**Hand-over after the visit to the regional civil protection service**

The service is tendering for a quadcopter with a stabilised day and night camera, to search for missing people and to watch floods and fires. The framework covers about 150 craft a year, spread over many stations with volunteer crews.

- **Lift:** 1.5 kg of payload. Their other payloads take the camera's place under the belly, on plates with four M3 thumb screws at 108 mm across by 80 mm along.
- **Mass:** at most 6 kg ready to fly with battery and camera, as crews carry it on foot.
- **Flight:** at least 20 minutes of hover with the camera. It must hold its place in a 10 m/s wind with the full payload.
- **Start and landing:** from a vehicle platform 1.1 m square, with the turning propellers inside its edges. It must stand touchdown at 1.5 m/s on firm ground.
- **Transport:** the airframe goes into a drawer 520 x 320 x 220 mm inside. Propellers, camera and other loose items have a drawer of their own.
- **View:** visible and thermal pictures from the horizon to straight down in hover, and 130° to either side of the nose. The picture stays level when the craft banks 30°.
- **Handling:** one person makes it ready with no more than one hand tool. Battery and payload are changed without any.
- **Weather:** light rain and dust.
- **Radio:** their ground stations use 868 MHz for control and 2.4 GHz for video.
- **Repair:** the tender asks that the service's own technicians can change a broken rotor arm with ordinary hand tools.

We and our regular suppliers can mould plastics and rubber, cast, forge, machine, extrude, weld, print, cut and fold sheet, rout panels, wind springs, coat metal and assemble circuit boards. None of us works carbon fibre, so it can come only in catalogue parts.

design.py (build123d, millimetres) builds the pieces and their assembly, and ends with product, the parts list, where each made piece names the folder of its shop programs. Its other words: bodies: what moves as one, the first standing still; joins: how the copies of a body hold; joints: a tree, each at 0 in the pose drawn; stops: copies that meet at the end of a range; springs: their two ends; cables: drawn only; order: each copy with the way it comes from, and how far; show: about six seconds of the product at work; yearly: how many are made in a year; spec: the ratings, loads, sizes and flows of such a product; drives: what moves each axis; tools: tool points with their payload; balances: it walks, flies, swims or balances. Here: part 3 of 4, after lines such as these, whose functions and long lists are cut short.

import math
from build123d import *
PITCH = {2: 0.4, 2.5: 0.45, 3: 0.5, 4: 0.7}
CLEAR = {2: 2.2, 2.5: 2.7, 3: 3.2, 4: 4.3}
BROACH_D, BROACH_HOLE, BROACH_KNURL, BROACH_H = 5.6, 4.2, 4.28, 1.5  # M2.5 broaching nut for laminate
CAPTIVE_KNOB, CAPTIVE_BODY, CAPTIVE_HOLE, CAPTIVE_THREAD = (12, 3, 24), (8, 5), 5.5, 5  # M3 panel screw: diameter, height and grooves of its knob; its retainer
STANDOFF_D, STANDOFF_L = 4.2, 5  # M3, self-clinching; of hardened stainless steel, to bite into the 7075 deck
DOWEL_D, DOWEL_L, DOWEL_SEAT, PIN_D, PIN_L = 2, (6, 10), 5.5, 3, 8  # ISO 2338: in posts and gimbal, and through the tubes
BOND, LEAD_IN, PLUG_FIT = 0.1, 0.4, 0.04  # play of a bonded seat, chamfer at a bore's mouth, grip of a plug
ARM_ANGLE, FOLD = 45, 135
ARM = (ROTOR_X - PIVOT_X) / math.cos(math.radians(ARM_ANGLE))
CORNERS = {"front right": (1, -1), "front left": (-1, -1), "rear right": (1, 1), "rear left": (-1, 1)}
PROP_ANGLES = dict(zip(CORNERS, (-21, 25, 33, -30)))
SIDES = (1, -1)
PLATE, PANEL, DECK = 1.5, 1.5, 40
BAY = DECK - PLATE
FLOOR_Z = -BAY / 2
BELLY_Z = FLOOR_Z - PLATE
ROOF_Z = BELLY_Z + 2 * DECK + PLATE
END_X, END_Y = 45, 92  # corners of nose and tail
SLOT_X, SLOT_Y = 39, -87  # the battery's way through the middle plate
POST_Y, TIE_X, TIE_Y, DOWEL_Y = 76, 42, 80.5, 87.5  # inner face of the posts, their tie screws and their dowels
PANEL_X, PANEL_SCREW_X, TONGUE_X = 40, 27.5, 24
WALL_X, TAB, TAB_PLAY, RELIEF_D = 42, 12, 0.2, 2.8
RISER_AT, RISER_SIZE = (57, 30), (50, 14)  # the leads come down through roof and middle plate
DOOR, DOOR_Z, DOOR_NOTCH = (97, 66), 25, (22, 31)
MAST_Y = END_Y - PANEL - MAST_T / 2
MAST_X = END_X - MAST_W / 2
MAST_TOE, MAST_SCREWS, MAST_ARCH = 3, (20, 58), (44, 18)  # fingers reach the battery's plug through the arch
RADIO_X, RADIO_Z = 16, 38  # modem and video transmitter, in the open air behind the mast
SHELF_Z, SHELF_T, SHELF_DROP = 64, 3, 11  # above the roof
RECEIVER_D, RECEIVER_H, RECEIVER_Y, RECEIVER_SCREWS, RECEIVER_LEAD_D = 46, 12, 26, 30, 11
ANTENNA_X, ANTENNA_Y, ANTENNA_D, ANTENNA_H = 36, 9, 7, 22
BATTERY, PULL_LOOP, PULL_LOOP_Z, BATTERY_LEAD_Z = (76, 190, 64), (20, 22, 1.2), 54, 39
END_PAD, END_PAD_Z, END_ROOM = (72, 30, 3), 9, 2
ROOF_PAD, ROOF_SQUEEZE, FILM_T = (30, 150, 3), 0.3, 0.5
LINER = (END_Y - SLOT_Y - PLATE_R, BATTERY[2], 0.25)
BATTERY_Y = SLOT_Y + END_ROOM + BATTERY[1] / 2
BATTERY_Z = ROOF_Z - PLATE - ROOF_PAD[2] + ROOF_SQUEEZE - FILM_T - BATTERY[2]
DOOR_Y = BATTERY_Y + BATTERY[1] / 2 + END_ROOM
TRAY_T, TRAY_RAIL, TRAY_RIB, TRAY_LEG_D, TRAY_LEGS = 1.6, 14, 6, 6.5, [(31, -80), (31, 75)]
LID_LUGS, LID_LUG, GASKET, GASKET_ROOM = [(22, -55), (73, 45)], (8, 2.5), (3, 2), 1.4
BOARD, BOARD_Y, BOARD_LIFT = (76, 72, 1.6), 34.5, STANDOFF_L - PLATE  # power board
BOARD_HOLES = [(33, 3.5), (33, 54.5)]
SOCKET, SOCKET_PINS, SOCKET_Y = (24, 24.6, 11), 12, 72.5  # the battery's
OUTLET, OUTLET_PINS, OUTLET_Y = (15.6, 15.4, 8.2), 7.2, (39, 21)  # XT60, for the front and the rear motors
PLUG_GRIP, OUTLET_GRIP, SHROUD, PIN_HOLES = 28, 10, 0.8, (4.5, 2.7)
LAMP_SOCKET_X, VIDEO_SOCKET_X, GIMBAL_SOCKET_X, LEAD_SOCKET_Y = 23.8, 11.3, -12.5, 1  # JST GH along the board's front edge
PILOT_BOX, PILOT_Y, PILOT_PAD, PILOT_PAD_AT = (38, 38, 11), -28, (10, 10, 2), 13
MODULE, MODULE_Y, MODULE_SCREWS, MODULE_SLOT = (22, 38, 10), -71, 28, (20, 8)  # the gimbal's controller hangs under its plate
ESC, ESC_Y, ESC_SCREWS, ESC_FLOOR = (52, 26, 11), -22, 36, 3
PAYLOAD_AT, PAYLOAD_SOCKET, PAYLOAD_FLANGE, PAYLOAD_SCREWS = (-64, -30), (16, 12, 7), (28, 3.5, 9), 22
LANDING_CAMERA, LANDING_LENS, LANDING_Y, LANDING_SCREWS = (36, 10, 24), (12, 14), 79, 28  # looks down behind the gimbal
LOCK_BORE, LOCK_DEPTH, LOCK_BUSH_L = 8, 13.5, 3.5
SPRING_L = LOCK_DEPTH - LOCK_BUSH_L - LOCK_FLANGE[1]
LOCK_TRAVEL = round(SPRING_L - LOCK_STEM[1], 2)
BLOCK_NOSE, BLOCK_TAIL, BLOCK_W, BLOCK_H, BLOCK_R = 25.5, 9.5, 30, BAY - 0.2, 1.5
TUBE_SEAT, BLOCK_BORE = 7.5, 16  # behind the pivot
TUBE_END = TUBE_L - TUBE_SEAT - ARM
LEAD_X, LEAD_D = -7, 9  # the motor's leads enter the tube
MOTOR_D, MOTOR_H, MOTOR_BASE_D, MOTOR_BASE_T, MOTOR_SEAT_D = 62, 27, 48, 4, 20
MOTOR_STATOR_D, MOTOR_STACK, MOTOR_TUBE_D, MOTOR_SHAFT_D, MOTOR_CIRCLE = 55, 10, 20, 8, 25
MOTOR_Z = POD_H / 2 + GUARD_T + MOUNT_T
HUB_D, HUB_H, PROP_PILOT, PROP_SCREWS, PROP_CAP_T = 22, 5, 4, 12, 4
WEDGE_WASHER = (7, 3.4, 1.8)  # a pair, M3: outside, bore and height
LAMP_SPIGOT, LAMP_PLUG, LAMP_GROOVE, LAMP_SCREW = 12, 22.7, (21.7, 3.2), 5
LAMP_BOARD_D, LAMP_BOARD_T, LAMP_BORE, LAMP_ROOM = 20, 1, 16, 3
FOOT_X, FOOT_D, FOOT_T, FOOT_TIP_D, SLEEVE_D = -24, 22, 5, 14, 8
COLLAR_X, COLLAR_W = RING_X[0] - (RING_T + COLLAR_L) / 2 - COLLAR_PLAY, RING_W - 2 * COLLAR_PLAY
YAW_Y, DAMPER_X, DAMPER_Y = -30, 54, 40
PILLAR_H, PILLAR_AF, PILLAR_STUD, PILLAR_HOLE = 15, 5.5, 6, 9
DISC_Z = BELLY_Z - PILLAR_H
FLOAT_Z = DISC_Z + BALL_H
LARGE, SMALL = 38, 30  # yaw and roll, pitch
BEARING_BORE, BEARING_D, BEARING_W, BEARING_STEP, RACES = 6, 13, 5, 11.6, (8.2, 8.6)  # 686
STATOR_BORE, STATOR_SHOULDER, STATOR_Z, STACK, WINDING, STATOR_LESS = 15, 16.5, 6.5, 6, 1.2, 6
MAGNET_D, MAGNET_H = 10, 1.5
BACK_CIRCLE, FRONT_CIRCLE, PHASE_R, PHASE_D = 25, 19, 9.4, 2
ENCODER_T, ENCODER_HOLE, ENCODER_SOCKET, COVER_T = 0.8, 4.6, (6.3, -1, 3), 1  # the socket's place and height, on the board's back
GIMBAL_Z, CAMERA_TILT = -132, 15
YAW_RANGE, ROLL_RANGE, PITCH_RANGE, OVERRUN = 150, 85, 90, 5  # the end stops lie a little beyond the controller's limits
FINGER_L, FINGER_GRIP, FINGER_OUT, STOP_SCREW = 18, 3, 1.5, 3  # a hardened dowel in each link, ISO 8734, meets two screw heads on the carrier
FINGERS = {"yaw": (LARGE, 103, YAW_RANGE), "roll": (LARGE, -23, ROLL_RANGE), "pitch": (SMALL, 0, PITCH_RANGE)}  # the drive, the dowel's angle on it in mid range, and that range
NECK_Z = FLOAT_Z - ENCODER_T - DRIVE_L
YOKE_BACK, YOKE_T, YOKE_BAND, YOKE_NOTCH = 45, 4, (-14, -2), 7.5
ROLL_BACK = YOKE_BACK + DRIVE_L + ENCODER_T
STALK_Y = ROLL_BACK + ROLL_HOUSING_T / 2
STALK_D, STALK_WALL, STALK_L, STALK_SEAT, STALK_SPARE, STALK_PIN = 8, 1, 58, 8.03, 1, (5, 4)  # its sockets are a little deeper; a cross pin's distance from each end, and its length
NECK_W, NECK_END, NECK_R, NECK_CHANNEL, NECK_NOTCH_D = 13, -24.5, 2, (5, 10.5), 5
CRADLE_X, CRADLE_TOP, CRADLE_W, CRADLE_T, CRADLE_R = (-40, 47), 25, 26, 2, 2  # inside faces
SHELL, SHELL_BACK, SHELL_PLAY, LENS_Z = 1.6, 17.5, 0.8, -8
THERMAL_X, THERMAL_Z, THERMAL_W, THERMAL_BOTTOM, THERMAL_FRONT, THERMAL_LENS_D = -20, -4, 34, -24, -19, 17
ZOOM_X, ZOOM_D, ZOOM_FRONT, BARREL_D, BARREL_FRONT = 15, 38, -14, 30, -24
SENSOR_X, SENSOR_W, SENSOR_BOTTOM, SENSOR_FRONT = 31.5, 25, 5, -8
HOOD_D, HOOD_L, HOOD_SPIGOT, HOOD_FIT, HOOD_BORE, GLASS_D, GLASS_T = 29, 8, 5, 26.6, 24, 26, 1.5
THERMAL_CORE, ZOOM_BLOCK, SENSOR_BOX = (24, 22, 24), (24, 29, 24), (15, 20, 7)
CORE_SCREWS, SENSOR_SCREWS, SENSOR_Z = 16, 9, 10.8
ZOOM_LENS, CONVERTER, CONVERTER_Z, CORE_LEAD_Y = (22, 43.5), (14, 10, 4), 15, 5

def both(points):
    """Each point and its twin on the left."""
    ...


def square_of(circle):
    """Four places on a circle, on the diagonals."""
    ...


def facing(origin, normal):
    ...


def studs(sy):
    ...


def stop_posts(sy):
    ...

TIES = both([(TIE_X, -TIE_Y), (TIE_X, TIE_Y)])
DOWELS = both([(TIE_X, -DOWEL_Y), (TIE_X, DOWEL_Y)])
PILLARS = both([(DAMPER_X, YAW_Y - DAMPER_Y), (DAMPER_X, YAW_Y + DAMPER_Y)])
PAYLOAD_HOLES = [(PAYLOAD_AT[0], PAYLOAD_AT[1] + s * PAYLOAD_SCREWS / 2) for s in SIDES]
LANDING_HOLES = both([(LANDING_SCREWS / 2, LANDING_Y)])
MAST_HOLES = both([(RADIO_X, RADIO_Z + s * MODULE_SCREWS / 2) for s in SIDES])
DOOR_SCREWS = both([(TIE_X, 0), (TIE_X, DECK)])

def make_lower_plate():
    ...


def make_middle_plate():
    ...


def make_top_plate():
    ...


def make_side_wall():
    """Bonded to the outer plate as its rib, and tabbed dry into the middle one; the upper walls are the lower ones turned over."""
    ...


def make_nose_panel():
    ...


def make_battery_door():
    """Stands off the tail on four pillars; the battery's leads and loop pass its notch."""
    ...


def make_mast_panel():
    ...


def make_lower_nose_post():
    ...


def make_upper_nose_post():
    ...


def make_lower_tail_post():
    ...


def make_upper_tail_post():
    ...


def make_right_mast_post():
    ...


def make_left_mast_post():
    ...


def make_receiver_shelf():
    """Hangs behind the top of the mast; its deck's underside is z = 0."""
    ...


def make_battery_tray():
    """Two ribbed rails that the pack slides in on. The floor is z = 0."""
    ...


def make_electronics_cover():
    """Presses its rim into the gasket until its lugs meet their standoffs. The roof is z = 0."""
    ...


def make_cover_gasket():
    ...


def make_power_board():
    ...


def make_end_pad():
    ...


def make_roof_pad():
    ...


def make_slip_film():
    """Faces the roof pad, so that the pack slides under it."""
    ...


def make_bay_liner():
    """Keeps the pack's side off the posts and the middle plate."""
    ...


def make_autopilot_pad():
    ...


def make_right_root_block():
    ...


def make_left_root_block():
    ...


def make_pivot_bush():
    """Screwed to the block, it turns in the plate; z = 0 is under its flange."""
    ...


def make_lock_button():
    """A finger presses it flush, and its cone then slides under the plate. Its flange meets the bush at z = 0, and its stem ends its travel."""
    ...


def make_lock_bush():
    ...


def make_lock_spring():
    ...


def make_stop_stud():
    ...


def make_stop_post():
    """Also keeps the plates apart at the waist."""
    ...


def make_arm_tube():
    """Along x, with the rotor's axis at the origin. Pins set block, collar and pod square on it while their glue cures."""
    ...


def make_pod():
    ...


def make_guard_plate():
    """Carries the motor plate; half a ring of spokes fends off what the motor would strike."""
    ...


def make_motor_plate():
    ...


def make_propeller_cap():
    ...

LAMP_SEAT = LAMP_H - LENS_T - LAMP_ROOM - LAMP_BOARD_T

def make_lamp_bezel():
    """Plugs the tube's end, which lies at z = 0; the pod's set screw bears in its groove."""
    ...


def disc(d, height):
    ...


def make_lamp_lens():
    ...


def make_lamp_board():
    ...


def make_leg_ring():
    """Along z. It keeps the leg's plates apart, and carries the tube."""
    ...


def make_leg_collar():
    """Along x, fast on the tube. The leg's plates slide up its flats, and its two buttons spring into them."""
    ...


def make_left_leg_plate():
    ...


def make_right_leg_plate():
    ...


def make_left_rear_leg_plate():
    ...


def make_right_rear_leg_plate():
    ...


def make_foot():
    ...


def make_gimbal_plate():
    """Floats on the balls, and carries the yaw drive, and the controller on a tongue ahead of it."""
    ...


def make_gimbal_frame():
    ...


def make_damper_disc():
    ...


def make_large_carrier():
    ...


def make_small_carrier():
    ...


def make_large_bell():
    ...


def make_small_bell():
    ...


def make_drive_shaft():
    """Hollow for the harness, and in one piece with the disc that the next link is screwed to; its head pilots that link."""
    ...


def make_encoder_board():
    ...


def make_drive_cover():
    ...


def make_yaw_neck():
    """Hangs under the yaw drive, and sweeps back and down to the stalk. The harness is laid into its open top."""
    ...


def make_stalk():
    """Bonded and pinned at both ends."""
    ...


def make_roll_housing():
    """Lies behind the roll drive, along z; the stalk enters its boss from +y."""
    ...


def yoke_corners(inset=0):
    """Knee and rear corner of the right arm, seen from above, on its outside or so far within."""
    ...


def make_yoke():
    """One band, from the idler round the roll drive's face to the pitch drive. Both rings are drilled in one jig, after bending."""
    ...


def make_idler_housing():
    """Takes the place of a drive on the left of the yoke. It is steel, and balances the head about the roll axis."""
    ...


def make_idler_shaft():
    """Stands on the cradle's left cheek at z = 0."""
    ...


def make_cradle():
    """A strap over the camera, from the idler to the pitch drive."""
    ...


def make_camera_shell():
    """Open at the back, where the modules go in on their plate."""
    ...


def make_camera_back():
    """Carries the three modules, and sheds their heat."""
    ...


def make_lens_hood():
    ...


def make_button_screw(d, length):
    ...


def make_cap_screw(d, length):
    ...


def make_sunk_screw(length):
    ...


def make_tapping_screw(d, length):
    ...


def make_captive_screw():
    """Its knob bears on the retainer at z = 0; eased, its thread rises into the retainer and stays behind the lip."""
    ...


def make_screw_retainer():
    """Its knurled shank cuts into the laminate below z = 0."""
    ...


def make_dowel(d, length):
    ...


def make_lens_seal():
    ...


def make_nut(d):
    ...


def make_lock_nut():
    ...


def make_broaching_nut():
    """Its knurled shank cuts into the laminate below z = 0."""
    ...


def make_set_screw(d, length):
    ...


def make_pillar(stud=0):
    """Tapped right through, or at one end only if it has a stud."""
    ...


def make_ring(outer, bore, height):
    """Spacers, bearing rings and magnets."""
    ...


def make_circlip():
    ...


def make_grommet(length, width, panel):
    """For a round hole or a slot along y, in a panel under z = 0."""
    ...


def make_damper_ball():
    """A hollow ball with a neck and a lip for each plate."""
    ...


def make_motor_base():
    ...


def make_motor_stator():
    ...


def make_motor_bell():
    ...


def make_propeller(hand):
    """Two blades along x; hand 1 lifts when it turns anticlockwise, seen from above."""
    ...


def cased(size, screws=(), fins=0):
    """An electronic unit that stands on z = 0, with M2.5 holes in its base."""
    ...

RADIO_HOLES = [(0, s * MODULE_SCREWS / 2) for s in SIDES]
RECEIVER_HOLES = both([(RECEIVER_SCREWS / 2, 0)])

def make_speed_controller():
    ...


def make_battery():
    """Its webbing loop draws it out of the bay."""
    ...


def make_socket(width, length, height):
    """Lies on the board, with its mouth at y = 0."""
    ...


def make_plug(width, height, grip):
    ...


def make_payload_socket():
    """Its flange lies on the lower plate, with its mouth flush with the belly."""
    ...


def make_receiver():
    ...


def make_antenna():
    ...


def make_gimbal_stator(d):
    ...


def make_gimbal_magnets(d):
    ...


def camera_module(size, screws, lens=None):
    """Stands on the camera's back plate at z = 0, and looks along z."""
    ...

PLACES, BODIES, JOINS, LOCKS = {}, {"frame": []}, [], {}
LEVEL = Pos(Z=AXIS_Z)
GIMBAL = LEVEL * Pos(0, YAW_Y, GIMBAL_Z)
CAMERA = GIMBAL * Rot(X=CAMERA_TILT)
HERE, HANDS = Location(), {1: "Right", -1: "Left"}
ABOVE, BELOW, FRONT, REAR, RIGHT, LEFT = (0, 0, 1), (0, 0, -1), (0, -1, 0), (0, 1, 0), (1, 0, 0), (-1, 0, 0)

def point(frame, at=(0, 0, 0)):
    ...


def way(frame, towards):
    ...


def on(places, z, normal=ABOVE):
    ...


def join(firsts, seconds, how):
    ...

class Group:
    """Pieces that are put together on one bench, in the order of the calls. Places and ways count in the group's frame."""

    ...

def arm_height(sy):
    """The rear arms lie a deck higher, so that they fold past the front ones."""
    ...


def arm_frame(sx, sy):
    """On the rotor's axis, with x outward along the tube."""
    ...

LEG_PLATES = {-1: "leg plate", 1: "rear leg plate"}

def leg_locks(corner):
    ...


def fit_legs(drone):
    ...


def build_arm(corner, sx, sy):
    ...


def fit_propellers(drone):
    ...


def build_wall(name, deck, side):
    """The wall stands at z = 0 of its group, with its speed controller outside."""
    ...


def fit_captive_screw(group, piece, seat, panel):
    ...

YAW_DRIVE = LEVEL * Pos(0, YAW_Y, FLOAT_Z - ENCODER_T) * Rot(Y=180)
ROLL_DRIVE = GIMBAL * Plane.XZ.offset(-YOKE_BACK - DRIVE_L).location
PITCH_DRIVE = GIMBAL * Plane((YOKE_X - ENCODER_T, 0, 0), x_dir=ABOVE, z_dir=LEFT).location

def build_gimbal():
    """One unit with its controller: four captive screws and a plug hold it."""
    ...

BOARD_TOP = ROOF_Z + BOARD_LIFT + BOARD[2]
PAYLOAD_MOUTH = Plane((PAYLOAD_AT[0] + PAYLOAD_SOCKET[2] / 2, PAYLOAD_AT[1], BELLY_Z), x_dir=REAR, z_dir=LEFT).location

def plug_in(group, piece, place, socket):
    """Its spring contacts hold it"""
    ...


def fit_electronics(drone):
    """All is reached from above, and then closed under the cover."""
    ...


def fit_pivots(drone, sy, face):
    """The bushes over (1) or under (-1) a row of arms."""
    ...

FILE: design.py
def fit_deck(drone, deck):
    """Posts on their dowels, and two arms, each held at once by its lower bush."""
    name, z, sy = ("Upper", DECK, 1) if deck else ("Lower", 0, -1)
    for (x, y), (_, dowel_y) in zip(TIES, DOWELS):
        piece = f"{name} {'tail' if y > 0 else 'nose'} post"
        post = Group(f"{HANDS[x // TIE_X]} {piece}".lower(), LEVEL * Pos(x, dowel_y, z))
        bar = post.put(piece, [Pos(Y=y - dowel_y) * Rot(Y=180 * (x < 0 and y < 0))])
        for s in (1,) if deck else SIDES:
            flush = s < 0 or (deck and y < 0)  # it ends in an outer plate
            seat = BAY / 2 + PLATE - DOWEL_L[0] if flush else (DECK - DOWEL_L[1]) / 2
            post.press("Short dowel" if flush else "Long dowel", facing((0, 0, s * seat), (0, 0, s)), bar)
        drone.take(post, ABOVE)
    if not deck:
        drone.screw("Button screw M3x8", on(TIES, BELLY_Z, BELOW))
    for corner, (sx, row) in CORNERS.items():
        if row == sy:
            drone.take(build_arm(corner, sx, sy), ABOVE)
    fit_pivots(drone, sy, -1)


def fit_outer_plate(group, sy):
    """Walls and stop studs, on the inner side of the lower or the top plate."""
    z, out, inward = (ROOF_Z, ABOVE, BELOW) if sy > 0 else (BELLY_Z, BELOW, ABOVE)
    for side in SIDES:
        group.take(build_wall(f"{'upper' if sy > 0 else 'lower'} {HANDS[side].lower()} wall", sy > 0, side), inward)
    group.put("Stop stud", on(studs(sy), z - sy * PLATE, inward), inward)
    group.screw("Button screw M4x6", on(studs(sy), z, out))


def fit_stop_posts(group, sy):
    group.put("Stop post", on(stop_posts(sy), arm_height(sy)), ABOVE)
    group.screw("Button screw M3x6", on(stop_posts(sy), arm_height(sy) + BELLY_Z, BELOW))


def build_middle():
    middle = Group("middle deck")
    middle.put("Middle plate", [Pos(Z=BELLY_Z + DECK)])
    middle.put("Grommet", on(both([RISER_AT]), FLOOR_Z + DECK), ABOVE)
    fit_stop_posts(middle, 1)
    return middle


def build_roof():
    roof, under = Group("roof"), ROOF_Z - PLATE
    plate = roof.put("Top plate", [Pos(Z=under)])
    join(roof.put("Standoff", on(both(BOARD_HOLES + LID_LUGS), under), BELOW), plate, "press")
    fit_outer_plate(roof, 1)
    roof.put("Grommet", on(both([RISER_AT]), ROOF_Z), ABOVE)
    pad = roof.put("Roof pad", [Pos(Z=under - ROOF_PAD[2])], BELOW)
    join(pad, plate + roof.put("Slip film", [Pos(Z=BATTERY_Z + BATTERY[2])], BELOW), "glue")
    return roof


def fit_mast(drone):
    def screws(z, y):
        return [facing((x, y, ROOF_Z + z), REAR) for x in (MAST_X, -MAST_X)]

    panel = Group("mast panel", LEVEL * Pos(Z=ROOF_Z) * Plane.XZ.offset(-END_Y).location)
    panel.put("Mast panel", [HERE])
    for s, piece in zip(SIDES, ("Radio modem", "Video transmitter")):
        panel.put(piece, [Pos(s * RADIO_X, RADIO_Z) * Rot(Y=180)], BELOW)
    panel.screw("Button screw M2.5x6", on(MAST_HOLES, PANEL))
    drone.take(panel, REAR)
    drone.screw("Button screw M3x6", screws(MAST_SCREWS[0], END_Y))
    drone.put("Receiver shelf", [Pos(0, END_Y, ROOF_Z + SHELF_Z)], REAR)
    drone.screw("Button screw M3x10", screws(MAST_SCREWS[1], END_Y + SHELF_T))
    under = ROOF_Z + SHELF_Z
    drone.put("Satellite receiver", [Pos(0, END_Y + RECEIVER_Y, under + SHELF_T)], ABOVE)
    drone.screw("Button screw M2.5x8", on([(x, END_Y + RECEIVER_Y) for x, _ in RECEIVER_HOLES], under, BELOW))
    for s, piece in zip(SIDES, ("Radio antenna", "Video antenna")):
        foot = facing((s * ANTENNA_X, END_Y + ANTENNA_Y, under + SHELF_T / 2), (0, 0, -s))
        drone.screw(piece, [foot * Pos(Z=SHELF_T / 2)])
        drone.screw("Nut M4", [foot * Rot(X=180) * Pos(Z=SHELF_T / 2)])


def fit_battery(drone):
    for number, side in enumerate(SIDES, 1):
        liner = drone.put("Bay liner", [Plane((side * SLOT_X, END_Y - LINER[0] / 2, BATTERY_Z + LINER[1] / 2), x_dir=REAR, z_dir=(-side, 0, 0)).location], REAR, 200)
        join(liner, [f"{deck} {end} post-{number}" for deck in ("Lower", "Upper") for end in ("nose", "tail")], "glue")
    pad = drone.put("End pad", [Pos(Z=DECK / 2) * Plane.XZ.offset(-SLOT_Y - END_PAD[2]).location], REAR, 200)
    join(pad, [f"{deck} nose post-{number}" for deck in ("Lower", "Upper") for number in (1, 2)], "glue")
    drone.screw("Door pillar", [Plane((x, END_Y, z), x_dir=RIGHT, z_dir=REAR).location for x, z in DOOR_SCREWS])
    drone.put("Battery", [Pos(0, BATTERY_Y, BATTERY_Z)], REAR, 200)
    door = Group("door", LEVEL * Plane.XZ.offset(-DOOR_Y).location)
    panel = door.put("Battery door", [Pos(0, DOOR_Z, -PANEL)])
    join(panel, door.put("End pad", [Pos(Y=END_PAD_Z)], ABOVE), "glue")
    for seat in on(DOOR_SCREWS, -PANEL, BELOW):
        fit_captive_screw(door, "Door screw", seat, panel)
    drone.take(door, REAR, 30)
    plug_in(drone, "Battery plug", Pos(0, SOCKET_Y, BOARD_TOP), "Battery socket-1")


def build_drone():
    drone = Group("drone")
    drone.put("Lower plate", [Pos(Z=BELLY_Z)])
    fit_outer_plate(drone, -1)
    fit_stop_posts(drone, -1)
    drone.put("Pillar", on(PILLARS, DISC_Z), BELOW)
    drone.screw("Button screw M3x6", on(PILLARS, FLOOR_Z))
    drone.put("Payload socket", [PAYLOAD_MOUTH], ABOVE)
    drone.screw("Cap screw M2x5", on(PAYLOAD_HOLES, BELLY_Z, BELOW))
    drone.put("Landing camera", [Plane((0, LANDING_Y, BELLY_Z), x_dir=RIGHT, z_dir=BELOW).location], BELOW)
    drone.screw("Cap screw M2x5", on(LANDING_HOLES, FLOOR_Z))
    drone.put("Battery tray", [Pos(Z=FLOOR_Z)], ABOVE)
    drone.screw("Tapping screw 2.9x9.5", on(both(TRAY_LEGS), BELLY_Z, BELOW))
    fit_deck(drone, 0)
    drone.take(build_middle(), ABOVE, 80)
    drone.screw("Button screw M3x6", on(stop_posts(-1), FLOOR_Z + DECK))
    fit_pivots(drone, -1, 1)
    fit_deck(drone, 1)
    drone.take(build_roof(), ABOVE)
    drone.screw("Button screw M3x6", on(stop_posts(1), ROOF_Z))
    fit_pivots(drone, 1, 1)
    for s in SIDES:
        drone.put(f"{HANDS[s]} mast post", [Pos(s * MAST_X, MAST_Y, ROOF_Z)], ABOVE)
    drone.screw("Cap screw M3x50", [Pos(x, y, ROOF_Z + MAST_TOE * (y > 0)) for x, y in TIES], 80)
    drone.put("Nose panel", [Pos(Z=z) * Plane.XZ.offset(END_Y - PANEL).location for z in (0, DECK)], FRONT)
    drone.screw("Panel screw", [facing((x, -END_Y, z), FRONT) for x, z in both([(PANEL_SCREW_X, 0), (PANEL_SCREW_X, DECK)])])
    fit_electronics(drone)
    fit_mast(drone)
    fit_legs(drone)
    drone.take(build_gimbal(), BELOW)
    plug_in(drone, "Payload plug", PAYLOAD_MOUTH, "Payload socket-1")
    fit_battery(drone)
    fit_propellers(drone)
    return drone


ORDER = build_drone().steps


# ---------------------------------------------------------------- cables

def run(body, frame, *corners):
    return [(body, (frame * Pos(*corner)).position) for corner in corners]


def inboard(side, *corners):
    """Corners in the body, given for its right side."""
    return run("frame", LEVEL, *[(side * x, y, z) for x, y, z in corners])


def wire(d, colour, corners):
    """A lead that rounds each corner at a little over three diameters."""
    ways = [(b - a).normalized() for (_, a), (_, b) in zip(corners, corners[1:])]
    through = [(*corners[0], ways[0])]
    for (body, corner), before, after in zip(corners[1:], ways, ways[1:]):
        reach = 3.3 * d * math.tan(math.radians(before.get_angle(after)) / 2)
        through += [(body, corner - before * reach, before), (body, corner + after * reach, after)] if reach > 0.3 else [(body, corner, after)]
    through.append((*corners[-1], ways[-1]))
    return {"d": d, "finish": f"{colour} rubber", "through": [[body, [round(v, 2) for v in at], [round(v, 3) for v in heading]] for body, at, heading in through]}


ESC_X, ESC_OUTER, ESC_INNER = WALL_X + PANEL + 5, ESC[0] / 2 - ESC_Y, ESC[0] / 2 + ESC_Y
LEAD_Z, PILOT_SIDE, POWER_X, TAIL_Y = BOARD_TOP + 2.1, PILOT_BOX[0] / 2, 60.3, END_Y + 8
PAYLOAD_TOP = BELLY_Z + PAYLOAD_SOCKET[1]


def down_the_riser(start, row, column, z):
    """A thin lead's way under the cover and down the front end of the riser, where each has its row and column. It starts on a socket or on the autopilot's side."""
    x, y, height = RISER_AT[0] - 1.5 + 1.9 * column, RISER_AT[1] - RISER_SIZE[0] / 2 + 3.6 + 1.9 * row, ROOF_Z + 5.2 + 1.9 * row
    if start[1] == LEAD_SOCKET_Y:
        ahead = -4.6 - 1.7 * column
        out = [(*start, LEAD_Z), (start[0], ahead, LEAD_Z), (x - 11, ahead, height)]
    else:
        out = [(*start, height), (x - 18, start[1], height)]
    return [*out, (x, y, height), (x, y, z)]


def arm_cables(corner, sx, sy):
    """Power and signal to the speed controller, and a loop at the hinge for the phases and the lamp's lead, clear of the lock's boss."""
    arm, frame, deck, rear = f"{corner} arm", arm_frame(sx, sy), arm_height(sy), sy > 0
    cables = []

    def loop(z):
        return inboard(sx, (ESC_X, sy * 89, deck - sy * (z + 6)), (66, sy * 89, deck - sy * (z + 6))) + run(arm, frame, (-ARM - 36, 0, -sy * z), (-ARM + 30, 0, -sy * z))

    for k in (-1, 0, 1):
        y, z = 2.5 * k, 2.6 * k - 1.3
        tip = run(arm, frame, (-40, y, -4), (LEAD_X, y, -4), (LEAD_X, y, 11.5), (LEAD_X - 7.5, y, MOTOR_Z + 5.5))
        cables.append(wire(2.4, "black", inboard(sx, (ESC_X, sy * ESC_OUTER, deck - sy * (z + 6))) + loop(z) + tip))
    level = deck - sy * 10
    path = down_the_riser((LAMP_SOCKET_X + 1.25 * sy, LEAD_SOCKET_Y), 2 * rear, not rear, level) + [(55.6, sy * 52, level), (ESC_X, sy * 64, level)]
    cables.append(wire(1.4, "black", inboard(sx, *path) + loop(4) + run(arm, frame, (-40, 0, 0), (TUBE_END + LAMP_SEAT - LAMP_BOARD_T, 0, 0))))
    for pin, colour in zip(SIDES, ("red", "black")):
        y, z, s = OUTLET_Y[rear] + sx * pin * OUTLET_PINS / 2, BOARD_TOP + OUTLET[2] / 2, sx * pin
        if rear:
            over, back, (x, under) = deck + 7.8 - 1.8 * s, 2 * s - 23, (ESC_X + 2 * s, deck - 8.3 - 3 * s)
            path = [(POWER_X, y, over), (POWER_X, back, over), (x, back, under), (x, -ESC_INNER, under)]
        else:
            path = [(POWER_X, y, -2 * s), (ESC_X, 15, -2 * s), (ESC_X, ESC_INNER, -2 * s)]
        cables.append(wire(3, colour, inboard(sx, (BOARD[0] / 2 + OUTLET_GRIP, y, z), (POWER_X, y, z), *path)))
    end = [(55.5, -13, deck + 2), (46, -13, deck + 2), (46, -ESC_INNER, deck + 2)] if rear else [(ESC_X + 3, ESC_INNER, 7)]
    return cables + [wire(1.4, "white", inboard(sx, *down_the_riser((PILOT_SIDE, PILOT_Y + 14 + 2 * sy), 1 - rear, 0, end[0][2]), *end))]


def round_the_tail(x, z, top):
    """Under the roof from the riser, and up behind the mast."""
    return [(x, 58, z), (x, TAIL_Y, z), (x, TAIL_Y, top)]

def body_cables():
    shelf, aerial_y, stud_end = ROOF_Z + SHELF_Z + SHELF_T / 2, END_Y + ANTENNA_Y, 8 - SHELF_T / 2
    plug_y, plug_z, pack_z, radio_x = SOCKET_Y + PLUG_GRIP, BOARD_TOP + SOCKET[2] / 2, BATTERY_Z + BATTERY_LEAD_Z, RADIO_X + MODULE[0] / 2
    under, radio_z, over, (bay_x, bay_y) = DECK + 15.4, ROOF_Z + RADIO_Z - 14, shelf + stud_end + 6.5, PAYLOAD_AT
    cables = [wire(6, colour, inboard(s, *[(SOCKET_PINS / 2, y, z) for y, z in ((DOOR_Y - END_ROOM, pack_z), (DOOR_Y + 27, pack_z), (DOOR_Y + 27, plug_z), (plug_y, plug_z))]))
              for s, colour in zip(SIDES, ("red", "black"))]

    def to_payload(y, z):
        return [(-bay_x, -8, z), (-bay_x, bay_y + y, z), (-bay_x, bay_y + y, PAYLOAD_TOP)]

    return cables + [
        wire(2, "red", inboard(1, (0, LEAD_SOCKET_Y, LEAD_Z), (0, PILOT_Y + PILOT_SIDE, LEAD_Z))),
        wire(1.6, "red", inboard(-1, *down_the_riser((-GIMBAL_SOCKET_X, LEAD_SOCKET_Y), 1, 1, 3), *to_payload(0, 3))),
        wire(1.6, "white", inboard(-1, *down_the_riser((PILOT_SIDE, PILOT_Y + 8), 2, 1, -1), *to_payload(4, -1))),
        wire(1.6, "red", inboard(-1, *down_the_riser((-VIDEO_SOCKET_X, LEAD_SOCKET_Y), 3, 0, under), *round_the_tail(46.5, under, radio_z), (radio_x, TAIL_Y, radio_z))),
        wire(1.4, "yellow", inboard(-1, *to_payload(-4, 6)[::-1], (66, 44, 6), (57.5, 50.5, 6), (57.5, 50.5, 51), *round_the_tail(48.7, 51, radio_z + 3), (radio_x, TAIL_Y, radio_z + 3))),
        wire(1.6, "white", inboard(1, *down_the_riser((PILOT_SIDE, PILOT_Y + 8), 3, 0, under), *round_the_tail(46.5, under, radio_z), (radio_x, TAIL_Y, radio_z))),
        wire(1.6, "black", inboard(1, *down_the_riser((PILOT_SIDE, PILOT_Y + 4), 3, 1, under), *round_the_tail(48.7, under, 76), (24, END_Y + 20, 88), (0, END_Y + RECEIVER_Y, 100),
                                   (0, END_Y + RECEIVER_Y, shelf + SHELF_T / 2))),
        wire(1.4, "white", inboard(1, *down_the_riser((PILOT_SIDE, PILOT_Y + 8), 2, 1, -12), (57.4, LANDING_Y, -12), (57.4, LANDING_Y, BELLY_Z - 5), (LANDING_CAMERA[0] / 2, LANDING_Y, BELLY_Z - 5))),
        wire(2.6, "black", inboard(1, (bay_x, bay_y, BELLY_Z - OUTLET_GRIP), (bay_x, bay_y, DISC_Z - 5), (-28, MODULE_Y, DISC_Z + 3), (-MODULE[1] / 2, MODULE_Y, DISC_Z + 3))),
        wire(1.8, "black", inboard(-1, (radio_x, aerial_y - 2, 104), (ANTENNA_X, aerial_y, 104), (ANTENNA_X, aerial_y, shelf - stud_end))),
        wire(1.8, "black", inboard(1, (22, END_Y + MODULE[2], 104), (22, aerial_y + 13, 104), (29, aerial_y + 13, 114), (29, aerial_y + 13, over), (ANTENNA_X, aerial_y, over),
                                   (ANTENNA_X, aerial_y, shelf + stud_end))),
    ]


def gimbal_cables():
    """Five leads share the yaw shaft, three the roll shaft, and the camera's alone passes the pitch shaft."""
    stator, ring, neck = STATOR_Z - WINDING, -ENCODER_T - YOKE_T / 2, LEVEL * Pos(0, YAW_Y, NECK_Z)
    across, mouth = ENCODER_SOCKET[0], (ENCODER_SOCKET[0], ENCODER_SOCKET[1] + 2.5, -ENCODER_T - ENCODER_SOCKET[2] / 2)
    (knee_x, knee_y), (corner_x, corner_y) = yoke_corners(YOKE_T / 2)

    def from_controller(x, y, z):
        return inboard(1, (x, MODULE_Y - y, FLOAT_Z), (x, MODULE_Y - y, z))

    def to_roll(x, y):
        over, channel = FLOOR_Z + y, 2.2 + y - NECK_CHANNEL[1]
        return from_controller(x, y, over) + inboard(1, (x, YAW_Y + y, over)) + run("frame", YAW_DRIVE, (-x, y, 2)) + run("yaw arm", neck, (x, y, 1), (x, y, channel), (x, STALK_Y + y, channel))

    def to_pitch(x, y, z):
        through = run("yaw arm", GIMBAL, (x, STALK_Y + y, -y), (x, ROLL_BACK, -y)) + run("yoke", GIMBAL, (x, YOKE_BACK + 2, -y), (x, YOKE_BACK - 6.5, -y))
        return to_roll(x, y) + through + run("yoke", GIMBAL, (15, YOKE_BACK - 6.5, z), (28, corner_y, z), (corner_x, corner_y, z), (knee_x, knee_y, z))

    return [
        wire(1.2, "black", from_controller(3.5, 0, FLOOR_Z) + inboard(1, (3.5, YAW_Y, FLOOR_Z)) + run("frame", YAW_DRIVE, (0, PHASE_R, FLOAT_Z - FLOOR_Z - ENCODER_T), (0, PHASE_R, stator))),
        wire(1, "white", from_controller(-across, 0, FLOOR_Z + 2.5) + inboard(1, (-across, YAW_Y + 8, FLOOR_Z + 2.5)) + run("frame", YAW_DRIVE, (across, 8, mouth[2]), mouth)),
        wire(1.2, "black", to_roll(1, -0.8) + run("yaw arm", ROLL_DRIVE, (0.5, PHASE_R, -5.5), (0, PHASE_R, stator))),
        wire(1, "white", to_roll(-0.9, -0.7) + run("yaw arm", ROLL_DRIVE, (-0.9, 8.5, -6), (across - 1, 6, mouth[2]), mouth)),
        wire(1.2, "black", to_pitch(0.9, 0.9, -1.3) + run("yoke", PITCH_DRIVE, (-0.6, PHASE_R + 0.3, ring), (0, PHASE_R, stator))),
        wire(1, "white", to_pitch(-0.8, 0.8, 1.4) + run("yoke", PITCH_DRIVE, (3, 9, ring), (across, 5, mouth[2]), mouth)),
        wire(1.3, "grey", to_pitch(0, -0.2, 0.1) + run("yoke", PITCH_DRIVE, (1, 9, ring - 0.9), (0, 0, ring - 0.9), (0, 0, 4)) + run("camera", CAMERA, (CRADLE_X[1], 0, 0), (ZOOM_X + ZOOM_BLOCK[0] / 2, 0, 0))),
    ] + [wire(d, colour, run("camera", CAMERA, *corners)) for d, colour, corners in CAMERA_LEADS]


CAMERA_LEADS = [
    (1.3, "grey", [(21.5, 8, LENS_Z + ZOOM_BLOCK[2] / 2), (SENSOR_X - SENSOR_BOX[0] / 2, 8, SENSOR_Z - 1)]),
    (1, "grey", [(ZOOM_X - ZOOM_BLOCK[0] / 2, CORE_LEAD_Y + 4, LENS_Z), (THERMAL_X + THERMAL_CORE[0] / 2, CORE_LEAD_Y + 4, LENS_Z)]),
    (1, "red", [(ZOOM_X - ZOOM_BLOCK[0] / 2, CORE_LEAD_Y, LENS_Z), (-6.5, CORE_LEAD_Y, LENS_Z), (-6.5, CORE_LEAD_Y, CONVERTER_Z), (THERMAL_X + 4, CORE_LEAD_Y, CONVERTER_Z),
                (THERMAL_X + 4, SHELL_BACK - CONVERTER[2], CONVERTER_Z)]),
    (1, "red", [(THERMAL_X - 4, SHELL_BACK - CONVERTER[2], CONVERTER_Z), (THERMAL_X - 4, CORE_LEAD_Y, CONVERTER_Z), (THERMAL_X - 4, CORE_LEAD_Y, THERMAL_Z + THERMAL_CORE[2] / 2)]),
]
CABLES = body_cables() + [cable for corner, signs in CORNERS.items() for cable in arm_cables(corner, *signs)] + gimbal_cables()


def copies(name, piece):
    return [place * piece for place in PLACES[name]]


if __name__ == "__main__":
    assembly = Compound(children=[
        *copies("Lower plate", make_lower_plate()),  # Lower plate
        *copies("Middle plate", make_middle_plate()),  # Middle plate
        *copies("Top plate", make_top_plate()),  # Top plate
        *copies("Side wall", make_side_wall()),  # Side wall
        *copies("Nose panel", make_nose_panel()),  # Nose panel
        *copies("Battery door", make_battery_door()),  # Battery door
        *copies("Mast panel", make_mast_panel()),  # Mast panel
        *copies("Lower nose post", make_lower_nose_post()),  # Lower nose post
        *copies("Upper nose post", make_upper_nose_post()),  # Upper nose post
        *copies("Lower tail post", make_lower_tail_post()),  # Lower tail post
        *copies("Upper tail post", make_upper_tail_post()),  # Upper tail post
        *copies("Right mast post", make_right_mast_post()),  # Right mast post
        *copies("Left mast post", make_left_mast_post()),  # Left mast post
        *copies("Receiver shelf", make_receiver_shelf()),  # Receiver shelf
        *copies("Battery tray", make_battery_tray()),  # Battery tray
        *copies("Power board", make_power_board()),  # Power board
        *copies("Electronics cover", make_electronics_cover()),  # Electronics cover
        *copies("Cover gasket", make_cover_gasket()),  # Cover gasket
        *copies("End pad", make_end_pad()),  # End pad
        *copies("Roof pad", make_roof_pad()),  # Roof pad
        *copies("Slip film", make_slip_film()),  # Slip film
        *copies("Bay liner", make_bay_liner()),  # Bay liner
        *copies("Autopilot pad", make_autopilot_pad()),  # Autopilot pad
        *copies("Right root block", make_right_root_block()),  # Right root block
        *copies("Left root block", make_left_root_block()),  # Left root block
        *copies("Pivot bush", make_pivot_bush()),  # Pivot bush
        *copies("Lock button", make_lock_button()),  # Lock button
        *copies("Lock bush", make_lock_bush()),  # Lock bush
        *copies("Lock spring", make_lock_spring()),  # Lock spring
        *copies("Stop stud", make_stop_stud()),  # Stop stud
        *copies("Stop post", make_stop_post()),  # Stop post
        *copies("Arm tube", make_arm_tube()),  # Arm tube
        *copies("Pod", make_pod()),  # Pod
        *copies("Guard plate", make_guard_plate()),  # Guard plate
        *copies("Motor plate", make_motor_plate()),  # Motor plate
        *copies("Propeller cap", make_propeller_cap()),  # Propeller cap
        *copies("Lamp bezel", make_lamp_bezel()),  # Lamp bezel
        *copies("Lamp lens", make_lamp_lens()),  # Lamp lens
        *copies("Lamp board", make_lamp_board()),  # Lamp board
        *copies("Leg ring", make_leg_ring()),  # Leg ring
        *copies("Leg collar", make_leg_collar()),  # Leg collar
        *copies("Left leg plate", make_left_leg_plate()),  # Left leg plate
        *copies("Right leg plate", make_right_leg_plate()),  # Right leg plate
        *copies("Left rear leg plate", make_left_rear_leg_plate()),  # Left rear leg plate
        *copies("Right rear leg plate", make_right_rear_leg_plate()),  # Right rear leg plate
        *copies("Foot", make_foot()),  # Foot
        *copies("Gimbal plate", make_gimbal_plate()),  # Gimbal plate
        *copies("Gimbal frame", make_gimbal_frame()),  # Gimbal frame
        *copies("Damper disc", make_damper_disc()),  # Damper disc
        *copies("Large carrier", make_large_carrier()),  # Large carrier
        *copies("Small carrier", make_small_carrier()),  # Small carrier
        *copies("Large bell", make_large_bell()),  # Large bell
        *copies("Small bell", make_small_bell()),  # Small bell
        *copies("Drive shaft", make_drive_shaft()),  # Drive shaft
        *copies("Encoder board", make_encoder_board()),  # Encoder board
        *copies("Drive cover", make_drive_cover()),  # Drive cover
        *copies("Yaw neck", make_yaw_neck()),  # Yaw neck
        *copies("Stalk", make_stalk()),  # Stalk
        *copies("Roll housing", make_roll_housing()),  # Roll housing
        *copies("Yoke", make_yoke()),  # Yoke
        *copies("Idler housing", make_idler_housing()),  # Idler housing
        *copies("Idler shaft", make_idler_shaft()),  # Idler shaft
        *copies("Cradle", make_cradle()),  # Cradle
        *copies("Camera shell", make_camera_shell()),  # Camera shell
        *copies("Camera back", make_camera_back()),  # Camera back
        *copies("Lens hood", make_lens_hood()),  # Lens hood
        *copies("Motor base", make_motor_base()),  # Motor base
        *copies("Motor stator", make_motor_stator()),  # Motor stator
        *copies("Motor bell", make_motor_bell()),  # Motor bell
        *copies("Anticlockwise propeller", make_propeller(1)),  # Anticlockwise propeller
        *copies("Clockwise propeller", make_propeller(-1)),  # Clockwise propeller
        *copies("Speed controller", make_speed_controller()),  # Speed controller
        *copies("Autopilot", cased(PILOT_BOX)),  # Autopilot
        *copies("Radio modem", cased(MODULE, RADIO_HOLES)),  # Radio modem
        *copies("Gimbal controller", cased(MODULE, RADIO_HOLES)),  # Gimbal controller
        *copies("Video transmitter", cased(MODULE, RADIO_HOLES, 7)),  # Video transmitter
        *copies("Satellite receiver", make_receiver()),  # Satellite receiver
        *copies("Landing camera", camera_module(LANDING_CAMERA, LANDING_SCREWS, LANDING_LENS)),  # Landing camera
        *copies("Radio antenna", make_antenna()),  # Radio antenna
        *copies("Video antenna", make_antenna()),  # Video antenna
        *copies("Battery", make_battery()),  # Battery
        *copies("Battery socket", make_socket(*SOCKET)),  # Battery socket
        *copies("Battery plug", make_plug(SOCKET[0], SOCKET[2], PLUG_GRIP)),  # Battery plug
        *copies("Power socket", make_socket(*OUTLET)),  # Power socket
        *copies("Power plug", make_plug(OUTLET[0], OUTLET[2], OUTLET_GRIP)),  # Power plug
        *copies("Payload socket", make_payload_socket()),  # Payload socket
        *copies("Payload plug", make_plug(PAYLOAD_SOCKET[0], PAYLOAD_SOCKET[2], OUTLET_GRIP)),  # Payload plug
        *copies("Large stator", make_gimbal_stator(LARGE)),  # Large stator
        *copies("Small stator", make_gimbal_stator(SMALL)),  # Small stator
        *copies("Large magnet ring", make_gimbal_magnets(LARGE)),  # Large magnet ring
        *copies("Small magnet ring", make_gimbal_magnets(SMALL)),  # Small magnet ring
        *copies("Encoder magnet", make_ring(MAGNET_D, BEARING_BORE + BOND / 2, MAGNET_H)),  # Encoder magnet
        *copies("Bearing outer ring", make_ring(BEARING_D, RACES[1], BEARING_W)),  # Bearing outer ring
        *copies("Bearing inner ring", make_ring(RACES[0], BEARING_BORE, BEARING_W)),  # Bearing inner ring
        *copies("Circlip", make_circlip()),  # Circlip
        *copies("Thermal core", camera_module(THERMAL_CORE, CORE_SCREWS, (THERMAL_LENS_D, SHELL_BACK - THERMAL_FRONT + 1.5))),  # Thermal core
        *copies("Zoom camera", camera_module(ZOOM_BLOCK, CORE_SCREWS, ZOOM_LENS)),  # Zoom camera
        *copies("Camera sensor module", camera_module(SENSOR_BOX, SENSOR_SCREWS)),  # Camera sensor module
        *copies("Lens window", disc(GLASS_D, GLASS_T)),  # Lens window
        *copies("Lens seal", make_lens_seal()),  # Lens seal
        *copies("Core converter", cased(CONVERTER)),  # Core converter
        *copies("Damper ball", make_damper_ball()),  # Damper ball
        *copies("Grommet", make_grommet(*RISER_SIZE, PLATE)),  # Grommet
        *copies("Arm grommet", make_grommet(BLOCK_BORE, BLOCK_BORE, BLOCK_TAIL - TUBE_SEAT)),  # Arm grommet
        *copies("Broaching nut", make_broaching_nut()),  # Broaching nut
        *copies("Foot nut", make_lock_nut()),  # Foot nut
        *copies("Lamp screw", make_set_screw(3, LAMP_SCREW)),  # Lamp screw
        *copies("Pillar", make_pillar()),  # Pillar
        *copies("Door pillar", make_pillar(PILLAR_STUD)),  # Door pillar
        *copies("Standoff", make_ring(STANDOFF_D, 3, STANDOFF_L)),  # Standoff
        *copies("Foot sleeve", make_ring(SLEEVE_D, CLEAR[4], FOOT_T)),  # Foot sleeve
        *copies("Short dowel", make_dowel(DOWEL_D, DOWEL_L[0])),  # Short dowel
        *copies("Long dowel", make_dowel(DOWEL_D, DOWEL_L[1])),  # Long dowel
        *copies("Tube pin", make_dowel(PIN_D, PIN_L)),  # Tube pin
        *copies("Stalk pin", make_dowel(DOWEL_D, STALK_PIN[1])),  # Stalk pin
        *copies("Stop finger", make_dowel(DOWEL_D, FINGER_L)),  # Stop finger
        *copies("Stop screw", make_cap_screw(2, STOP_SCREW)),  # Stop screw
        *copies("Screw retainer", make_screw_retainer()),  # Screw retainer
        *copies("Mount screw", make_captive_screw()),  # Mount screw
        *copies("Door screw", make_captive_screw()),  # Door screw
        *copies("Pivot screw", make_sunk_screw(12)),  # Pivot screw
        *copies("Panel screw", make_button_screw(2.5, 5)),  # Panel screw
        *copies("Leg screw", make_button_screw(2.5, 8)),  # Leg screw
        *copies("Foot screw", make_button_screw(4, 16)),  # Foot screw
        *copies("Button screw M2.5x6", make_button_screw(2.5, 6)),  # Button screw M2.5x6
        *copies("Button screw M2.5x8", make_button_screw(2.5, 8)),  # Button screw M2.5x8
        *copies("Button screw M3x5", make_button_screw(3, 5)),  # Button screw M3x5
        *copies("Button screw M3x6", make_button_screw(3, 6)),  # Button screw M3x6
        *copies("Button screw M3x8", make_button_screw(3, 8)),  # Button screw M3x8
        *copies("Button screw M3x10", make_button_screw(3, 10)),  # Button screw M3x10
        *copies("Button screw M4x6", make_button_screw(4, 6)),  # Button screw M4x6
        *copies("Cap screw M2x4", make_cap_screw(2, 4)),  # Cap screw M2x4
        *copies("Cap screw M2x5", make_cap_screw(2, 5)),  # Cap screw M2x5
        *copies("Cap screw M2x6", make_cap_screw(2, 6)),  # Cap screw M2x6
        *copies("Cap screw M2x10", make_cap_screw(2, 10)),  # Cap screw M2x10
        *copies("Cap screw M2x16", make_cap_screw(2, 16)),  # Cap screw M2x16
        *copies("Wedge washer", make_ring(*WEDGE_WASHER)),  # Wedge washer
        *copies("Cap screw M3x16", make_cap_screw(3, 16)),  # Cap screw M3x16
        *copies("Cap screw M3x50", make_cap_screw(3, 50)),  # Cap screw M3x50
        *copies("Nut M4", make_nut(4)),  # Nut M4
        *copies("Tapping screw 2.2x6.5", make_tapping_screw(2.2, 6.5)),  # Tapping screw 2.2x6.5
        *copies("Tapping screw 2.9x9.5", make_tapping_screw(2.9, 9.5)),  # Tapping screw 2.9x9.5
    ])


def made(material, finish, *names):
    return {name: {"folder": name.lower().replace(" ", "_"), "material": material, "finish": finish} for name in names}


def unit(name, grams, material, finish, threads=(), **more):
    return {"bought": name, "grams": grams, "material": material, "finish": finish, **({"threads": list(threads)} if threads else {}), **more}


def sockets(d, places, start, end):
    return [{"male": False, "d": d, "pitch": PITCH[d], "from": [x, y, start], "to": [x, y, end]} for x, y in places]


def stud(d, length, neck=0):
    return [{"male": True, "d": d, "pitch": PITCH[d], "from": [0, 0, -neck], "to": [0, 0, -neck - length]}]


STANDARDS = {"Button screw": "ISO7380", "Cap screw": "ISO4762", "Tapping screw": "TAPPING", "Nut": "ISO4032"}
CAPTIVE = "captive panel screw M3 with an aluminium knob, in a broaching retainer for a 5.5 hole"
ROTOR_MOTOR = "outrunner motor 5510, 420 rpm/V, 12 slots and 14 poles, 22.2 V 700 W"
LARGE_MOTOR = "frameless gimbal motor 3206, 12 V 8 W"
SMALL_MOTOR = "frameless gimbal motor 2406, 12 V 5 W"

PIECES = {
    **made("aluminium 7075-T6", "#35343a anodised aluminium", "Lower plate", "Middle plate", "Top plate"),
    **made("phenolic laminate", "#35343a plastic", "Side wall", "Nose panel", "Battery door", "Mast panel", "Gimbal plate", "Gimbal frame", "Damper disc"),
    **made("aluminium 6061-T6", "aluminium", "Lower nose post", "Upper nose post", "Lower tail post", "Upper tail post", "Right mast post", "Left mast post",
           "Right root block", "Left root block", "Pod"),
    **made("aluminium 6061-T6", "#77737a anodised aluminium", "Stalk"),
    **made("aluminium 6061-T6", "#303136 anodised aluminium", "Arm tube", "Guard plate", "Motor plate", "Propeller cap", "Lamp bezel", "Leg ring", "Leg collar", "Stop post"),
    **made("aluminium 6061-T6", "#1b1b1e anodised aluminium", "Large carrier", "Small carrier", "Large bell", "Small bell", "Drive cover", "Yaw neck", "Roll housing",
           "Idler shaft", "Camera back", "Lens hood"),
    **made("aluminium 7075-T6", "#303136 anodised aluminium", "Left leg plate", "Right leg plate", "Left rear leg plate", "Right rear leg plate", "Drive shaft"),
    **made("aluminium 5052-H32", "#1b1b1e anodised aluminium", "Yoke", "Cradle"),
    **made("stainless steel 303", "stainless steel", "Pivot bush", "Stop stud", "Lock button", "Idler housing"),
    **made("stainless steel 304", "stainless steel", "Lock spring"),
    **made("phosphor bronze", "bronze", "Lock bush"),
    **made("PA12", "black plastic", "Receiver shelf", "Battery tray", "Electronics cover", "Camera shell"),
    **made("FR4", "black plastic", "Power board", "Lamp board", "Encoder board"),
    **made("foam", "dark grey foam", "End pad", "Roof pad", "Autopilot pad", "Cover gasket"),
    **made("PET", "clear", "Slip film", "Bay liner"),
    **made("acrylic", "#c9d3dc plastic", "Lamp lens"),
    **made("rubber", "black rubber", "Foot"),
    "Motor base": unit(ROTOR_MOTOR, 25, "aluminium", "#2c2c2e paint", sockets(3, square_of(MOTOR_CIRCLE), 0, MOTOR_BASE_T)),
    "Motor stator": unit(ROTOR_MOTOR, 75, "copper", "copper"),
    "Motor bell": unit(ROTOR_MOTOR, 78, "steel", "#333532 paint", sockets(3, both([(PROP_SCREWS / 2, 0)]), MOTOR_H, MOTOR_H - 5.5)),
    "Anticlockwise propeller": unit("carbon propeller 15.4 x 5.6 inch, anticlockwise", 25, "carbon", "#232326 plastic"),
    "Clockwise propeller": unit("carbon propeller 15.4 x 5.6 inch, clockwise", 25, "carbon", "#232326 plastic"),
    "Speed controller": unit("brushless speed controller 22.2 V 40 A, finned case", 36, "aluminium", "#1b1b1e anodised aluminium"),
    "Autopilot": unit("autopilot with gyros, accelerometers and barometer, 5 V 2.5 W", 25, "ABS", "dark grey plastic"),
    "Radio modem": unit("control and telemetry radio modem, 5 V 3 W", 14, "aluminium", "aluminium", sockets(2.5, RADIO_HOLES, 0, 5)),
    "Gimbal controller": unit("three-axis gimbal controller with three-phase drivers, 12 V 3 A", 14, "aluminium", "#1b1b1e anodised aluminium", sockets(2.5, RADIO_HOLES, 0, 5)),
    "Video transmitter": unit("digital video transmitter, 12 V 5 W", 16, "aluminium", "aluminium", sockets(2.5, RADIO_HOLES, 0, 5)),
    "Satellite receiver": unit("satellite receiver with compass, buzzer and arming button, 5 V 0.5 W", 28, "ABS", "black plastic", sockets(2.5, RECEIVER_HOLES, 0, 6)),
    "Landing camera": unit("landing camera that tracks a lit mark, 30° lens, splash-proof, 5 V 1 W", 10, "aluminium", "#1b1b1e anodised aluminium", sockets(2, both([(LANDING_SCREWS / 2, 0)]), 0, 4.5)),
    "Radio antenna": unit("stub antenna 868 MHz, M4 stud", 4, "rubber", "black rubber", stud(4, 8)),
    "Video antenna": unit("stub antenna 2.4 GHz, M4 stud", 4, "rubber", "black rubber", stud(4, 8)),
    "Battery": unit("lithium polymer battery 6S 22.2 V 16 Ah, with protection board, balancer, thermistor and pull loop", 1850, "lithium polymer", "#2b3f63 plastic"),
    "Battery socket": unit("keyed two-pole board connector, 75 A, 150 A peak", 13, "PA6", "yellow plastic"),
    "Battery plug": unit("keyed two-pole anti-spark plug, 75 A, 150 A peak", 15, "PA6", "yellow plastic"),
    "Power socket": unit("XT60PW connector, 30 A, 60 A peak", 4, "PA6", "yellow plastic"),
    "Power plug": unit("XT60U plug, 30 A, 60 A peak", 3, "PA6", "black plastic"),
    "Payload socket": unit("keyed 12-way panel socket, splash-proof, 3 A a contact", 3, "PA6", "black plastic",
                           [{"male": False, "d": 2, "pitch": PITCH[2], "from": [x, -PLATE, z], "to": [x, -PLATE - PAYLOAD_FLANGE[1], z]} for x, z in both([(PAYLOAD_SCREWS / 2, PAYLOAD_SOCKET[2] / 2)])]),
    "Payload plug": unit("keyed 12-way latching plug, splash-proof, 3 A a contact", 2.5, "PA6", "black plastic"),
    "Large stator": unit(LARGE_MOTOR, 24, "copper", "copper"),
    "Large magnet ring": unit(LARGE_MOTOR, 8, "steel", "steel"),
    "Small stator": unit(SMALL_MOTOR, 11, "copper", "copper"),
    "Small magnet ring": unit(SMALL_MOTOR, 6, "steel", "steel"),
    "Encoder magnet": unit("ring magnet 10 x 6 x 1.5, N42, magnetised across", 0.55, "neodymium", "nickel"),
    "Bearing outer ring": {"bought": "BEARING 686"},
    "Bearing inner ring": {"bought": "BEARING 686"},
    "Circlip": unit("shaft circlip DIN 471 6 x 0.7, groove 5.7 x 0.8", 0.14, "spring steel", "blackened steel", flexible=True),
    "Thermal core": unit("thermal camera core 640 x 512 with 9 mm lens, 5 V 1 W", 32, "aluminium", "#26252b plastic", sockets(2, both([(CORE_SCREWS / 2, 0)]), 0, 4.5)),
    "Zoom camera": unit("zoom camera block, 12 V 2 W", 48, "aluminium", "black plastic", sockets(2, both([(CORE_SCREWS / 2, 0)]), 0, 4.5)),
    "Camera sensor module": unit("inertial sensor and video encoder module, 12 V 1 W", 5, "aluminium", "aluminium", sockets(2, both([(SENSOR_SCREWS / 2, 0)]), 0, 4.5)),
    "Lens window": unit("coated optical window 26 x 1.5", 2, "glass", "#3a3038 glass"),
    "Lens seal": {"bought": "ORING 17x1.5"},
    "Core converter": unit("step-down converter, potted, 12 V to 5 V 1 A", 1.5, "ABS", "black plastic"),
    "Damper ball": unit("rubber damper ball 11 x 10, 100 g, for 5 mm holes", 0.7, "rubber", "black rubber", flexible=True),
    "Grommet": unit("oblong rubber grommet for a 50 x 14 slot, 1.5 mm panel", 2.1, "rubber", "black rubber", flexible=True),
    "Arm grommet": unit("rubber grommet for a 16 mm hole, 16 x 12, 2 mm panel", 1.44, "rubber", "black rubber", flexible=True),
    "Broaching nut": unit("broaching nut M2.5 for laminate, knurled for a 4.2 hole, body 5.6 x 1.5", 0.35, "steel", "zinc steel", sockets(2.5, [(0, 0)], -PANEL, BROACH_H)),
    "Pillar": unit("hexagon standoff M3 x 15, female-female, 5.5 across flats, aluminium", 0.85, "aluminium", "#1b1b1e anodised aluminium",
                   sockets(3, [(0, 0)], 0, PILLAR_H / 2) + sockets(3, [(0, 0)], PILLAR_H, PILLAR_H / 2)),
    "Door pillar": unit("hexagon standoff M3 x 15 + 6, male-female, 5.5 across flats, aluminium", 1.05, "aluminium", "#1b1b1e anodised aluminium",
                        stud(3, PILLAR_STUD) + sockets(3, [(0, 0)], PILLAR_H, PILLAR_H - PILLAR_STUD)),
    "Standoff": {"bought": "STANDOFF M3x5", "material": "hardened stainless steel, 400 series", "finish": "stainless steel"},
    "Foot sleeve": unit("aluminium round spacer M4 x 5, plain, outside 8", 0.48, "aluminium", "aluminium"),
    "Wedge washer": unit("pair of wedge-locking washers M3, outside 7, 1.8 high", 0.4, "steel", "zinc steel"),
    "Screw retainer": unit(CAPTIVE, 0.7, "aluminium", "#1b1b1e anodised aluminium"),
    **{name: unit(CAPTIVE, 1.4, "steel", "blackened steel", stud(3, CAPTIVE_THREAD, CAPTIVE_BODY[1] + PANEL)) for name in ("Door screw", "Mount screw")},
    "Short dowel": {"bought": "ISO2338 2x6"},
    "Long dowel": {"bought": "ISO2338 2x10"},
    "Tube pin": {"bought": "ISO2338 3x8"},
    "Stalk pin": {"bought": "ISO2338 2x4"},
    "Stop finger": unit("hardened dowel pin 2 m6 x 18, steel, ISO 8734", 0.44, "hardened steel, 60 HRC", "ground steel"),
    "Stop screw": {"bought": "ISO4762 M2x3"},
    "Leg screw": {"bought": "ISO7380 M2.5x8", "material": "steel, class 10.9", "finish": "zinc steel"},  # zinc flake; these carry the landing in shear
    "Pivot screw": {"bought": "ISO10642 M4x12"},
    "Panel screw": {"bought": "ISO7380 M2.5x5", "finish": "stainless steel"},
    "Foot screw": {"bought": "ISO7380 M4x16", "finish": "stainless steel"},
    "Foot nut": {"bought": "ISO10511 M4", "finish": "stainless steel"},
    "Lamp screw": {"bought": "ISO4026 M3x5"},
    **{name: {"bought": f"{standard} {name.split()[-1]}"} for name in PLACES for kind, standard in STANDARDS.items() if name.startswith(kind)},
}


def across(corner):
    """Turns a propeller square to its arm."""
    sx, sy = CORNERS[corner]
    return {f"{corner} rotor": (math.degrees(math.atan2(sy, sx)) - PROP_ANGLES[corner]) % 180 - 90}


def before_folding(corner):
    """The rear arm goes first, over the front one, with its leg off."""
    side = corner.split()[1]
    front, rear = f"front {side}", f"rear {side}"
    first = {**across(front), **across(rear), **dict.fromkeys(leg_locks(rear), LOCK_TRAVEL), f"{rear} leg": LEG_TRAVEL, f"{rear} lock": LOCK_TRAVEL}
    return first if corner == rear else {**first, f"{rear} fold": FOLD, f"{front} lock": LOCK_TRAVEL}


ROTOR_RPM, LEG_TRAVEL = 8000, 80
JOINTS, STOPS, DRIVES, SPRINGS = [], [], [], []
for number, (corner, (sx, sy)) in enumerate(CORNERS.items(), 1):
    frame, hand, lock = arm_frame(sx, sy), -sx * sy, LOCKS[f"{corner} lock"]
    JOINTS += [
        {"name": f"{corner} fold", "type": "hinge", "on": "frame", "moves": f"{corner} arm", "at": point(frame, (-ARM, 0, 0)), "axis": [0, 0, hand], "range": [0, FOLD],
         "after": before_folding(corner), "lifted": True, "holds_by": [lock["button"], "Top plate-1" if sy > 0 else "Lower plate-1"]},
        {"name": f"{corner} rotor", "type": "hinge", "on": f"{corner} arm", "moves": f"{corner} rotor", "at": point(frame, (0, 0, MOTOR_Z)), "axis": [0, 0, 1]},
        {"name": f"{corner} leg", "type": "slide", "on": f"{corner} arm", "moves": f"{corner} leg", "at": point(frame, (COLLAR_X, 0, 0)), "axis": [0, 0, -1], "range": [0, LEG_TRAVEL],
         "after": dict.fromkeys(leg_locks(corner), LOCK_TRAVEL), "comes_out": True, "lifted": True, "holds_by": [LOCKS[leg_locks(corner)[0]]["button"], f"Left {LEG_PLATES[sy]}-{(number - 1) % 2 + 1}"]},
    ]
    STOPS += [{"joint": f"{corner} fold", "at": at, "between": [piece, f"{stop}-{number}"]} for at, piece, stop in ((0, lock["housing"], "Stop stud"), (FOLD, f"Arm tube-{number}", "Stop post"))]
    STOPS.append({"joint": f"{corner} leg", "at": 0, "between": [f"Leg ring-{2 * number - 1}", f"Arm tube-{number}"]})
    DRIVES.append({"joint": f"{corner} rotor", "by": [f"Motor stator-{number}", f"Motor bell-{number}"], "rated": 0.4, "peak": 0.7, "speed": 360 * ROTOR_RPM // 60})
for name, lock in LOCKS.items():
    JOINTS.append({"name": name, "type": "slide", "on": lock["on"], "moves": name, "at": point(lock["floor"], (0, 0, LOCK_DEPTH)), "axis": way(lock["floor"], BELOW), "range": [0, LOCK_TRAVEL]})
    STOPS += [{"joint": name, "at": at, "between": [lock["button"], lock[stop]]} for at, stop in ((0, "bush"), (LOCK_TRAVEL, "housing"))]
    SPRINGS.append({"copy": lock["spring"], "from": [lock["on"], point(lock["floor"])], "to": [name, point(lock["floor"], (0, 0, SPRING_L))]})
for number, (axis, (_, _, reach)) in enumerate(FINGERS.items(), 1):
    middle = -CAMERA_TILT if axis == "pitch" else 0
    STOPS += [{"joint": f"gimbal {axis}", "at": middle + s * (reach + OVERRUN), "between": [f"Stop finger-{number}", f"Stop screw-{2 * number - k}"]} for k, s in enumerate(SIDES)]


def spun(turns):
    """Neighbouring rotors turn against each other."""
    return {f"{corner} rotor": -sx * sy * 360 * turns for corner, (sx, sy) in CORNERS.items()}


def looking(turns, yaw, roll, pitch):
    return {"move": {**spun(turns), "gimbal yaw": yaw, "gimbal roll": roll, "gimbal pitch": pitch}, "seconds": 1, "steady": True}


def each(row, joint, value):
    return {f"{row} {side} {joint}": value for side in ("right", "left")}


PARKED = {name: spun(13)[name] + angle + 15 for corner in CORNERS for name, angle in across(corner).items()}
SHOW = [
    {"light": True, "seconds": 0.2},
    looking(3, -80, 0, 20), looking(6, 0, 30, 70), looking(9, 80, -30, -25), looking(12, 0, 0, 0),
    {"move": {**PARKED, **dict.fromkeys(LOCKS, LOCK_TRAVEL)}, "seconds": 0.4},
    {"move": {**each("front", "leg", LEG_TRAVEL - DECK), **each("rear", "leg", LEG_TRAVEL)}, "seconds": 0.4},
    {"move": each("rear", "fold", FOLD), "seconds": 0.7},
    {"move": each("front", "fold", FOLD), "seconds": 0.7},
    {"move": dict.fromkeys(LOCKS, 0), "seconds": 0.2},
]

product = {
    "name": "Folding survey quadcopter with a three-axis day and night camera",
    "yearly": 150,
    "pieces": PIECES,
    "bodies": BODIES,
    "joins": JOINS,
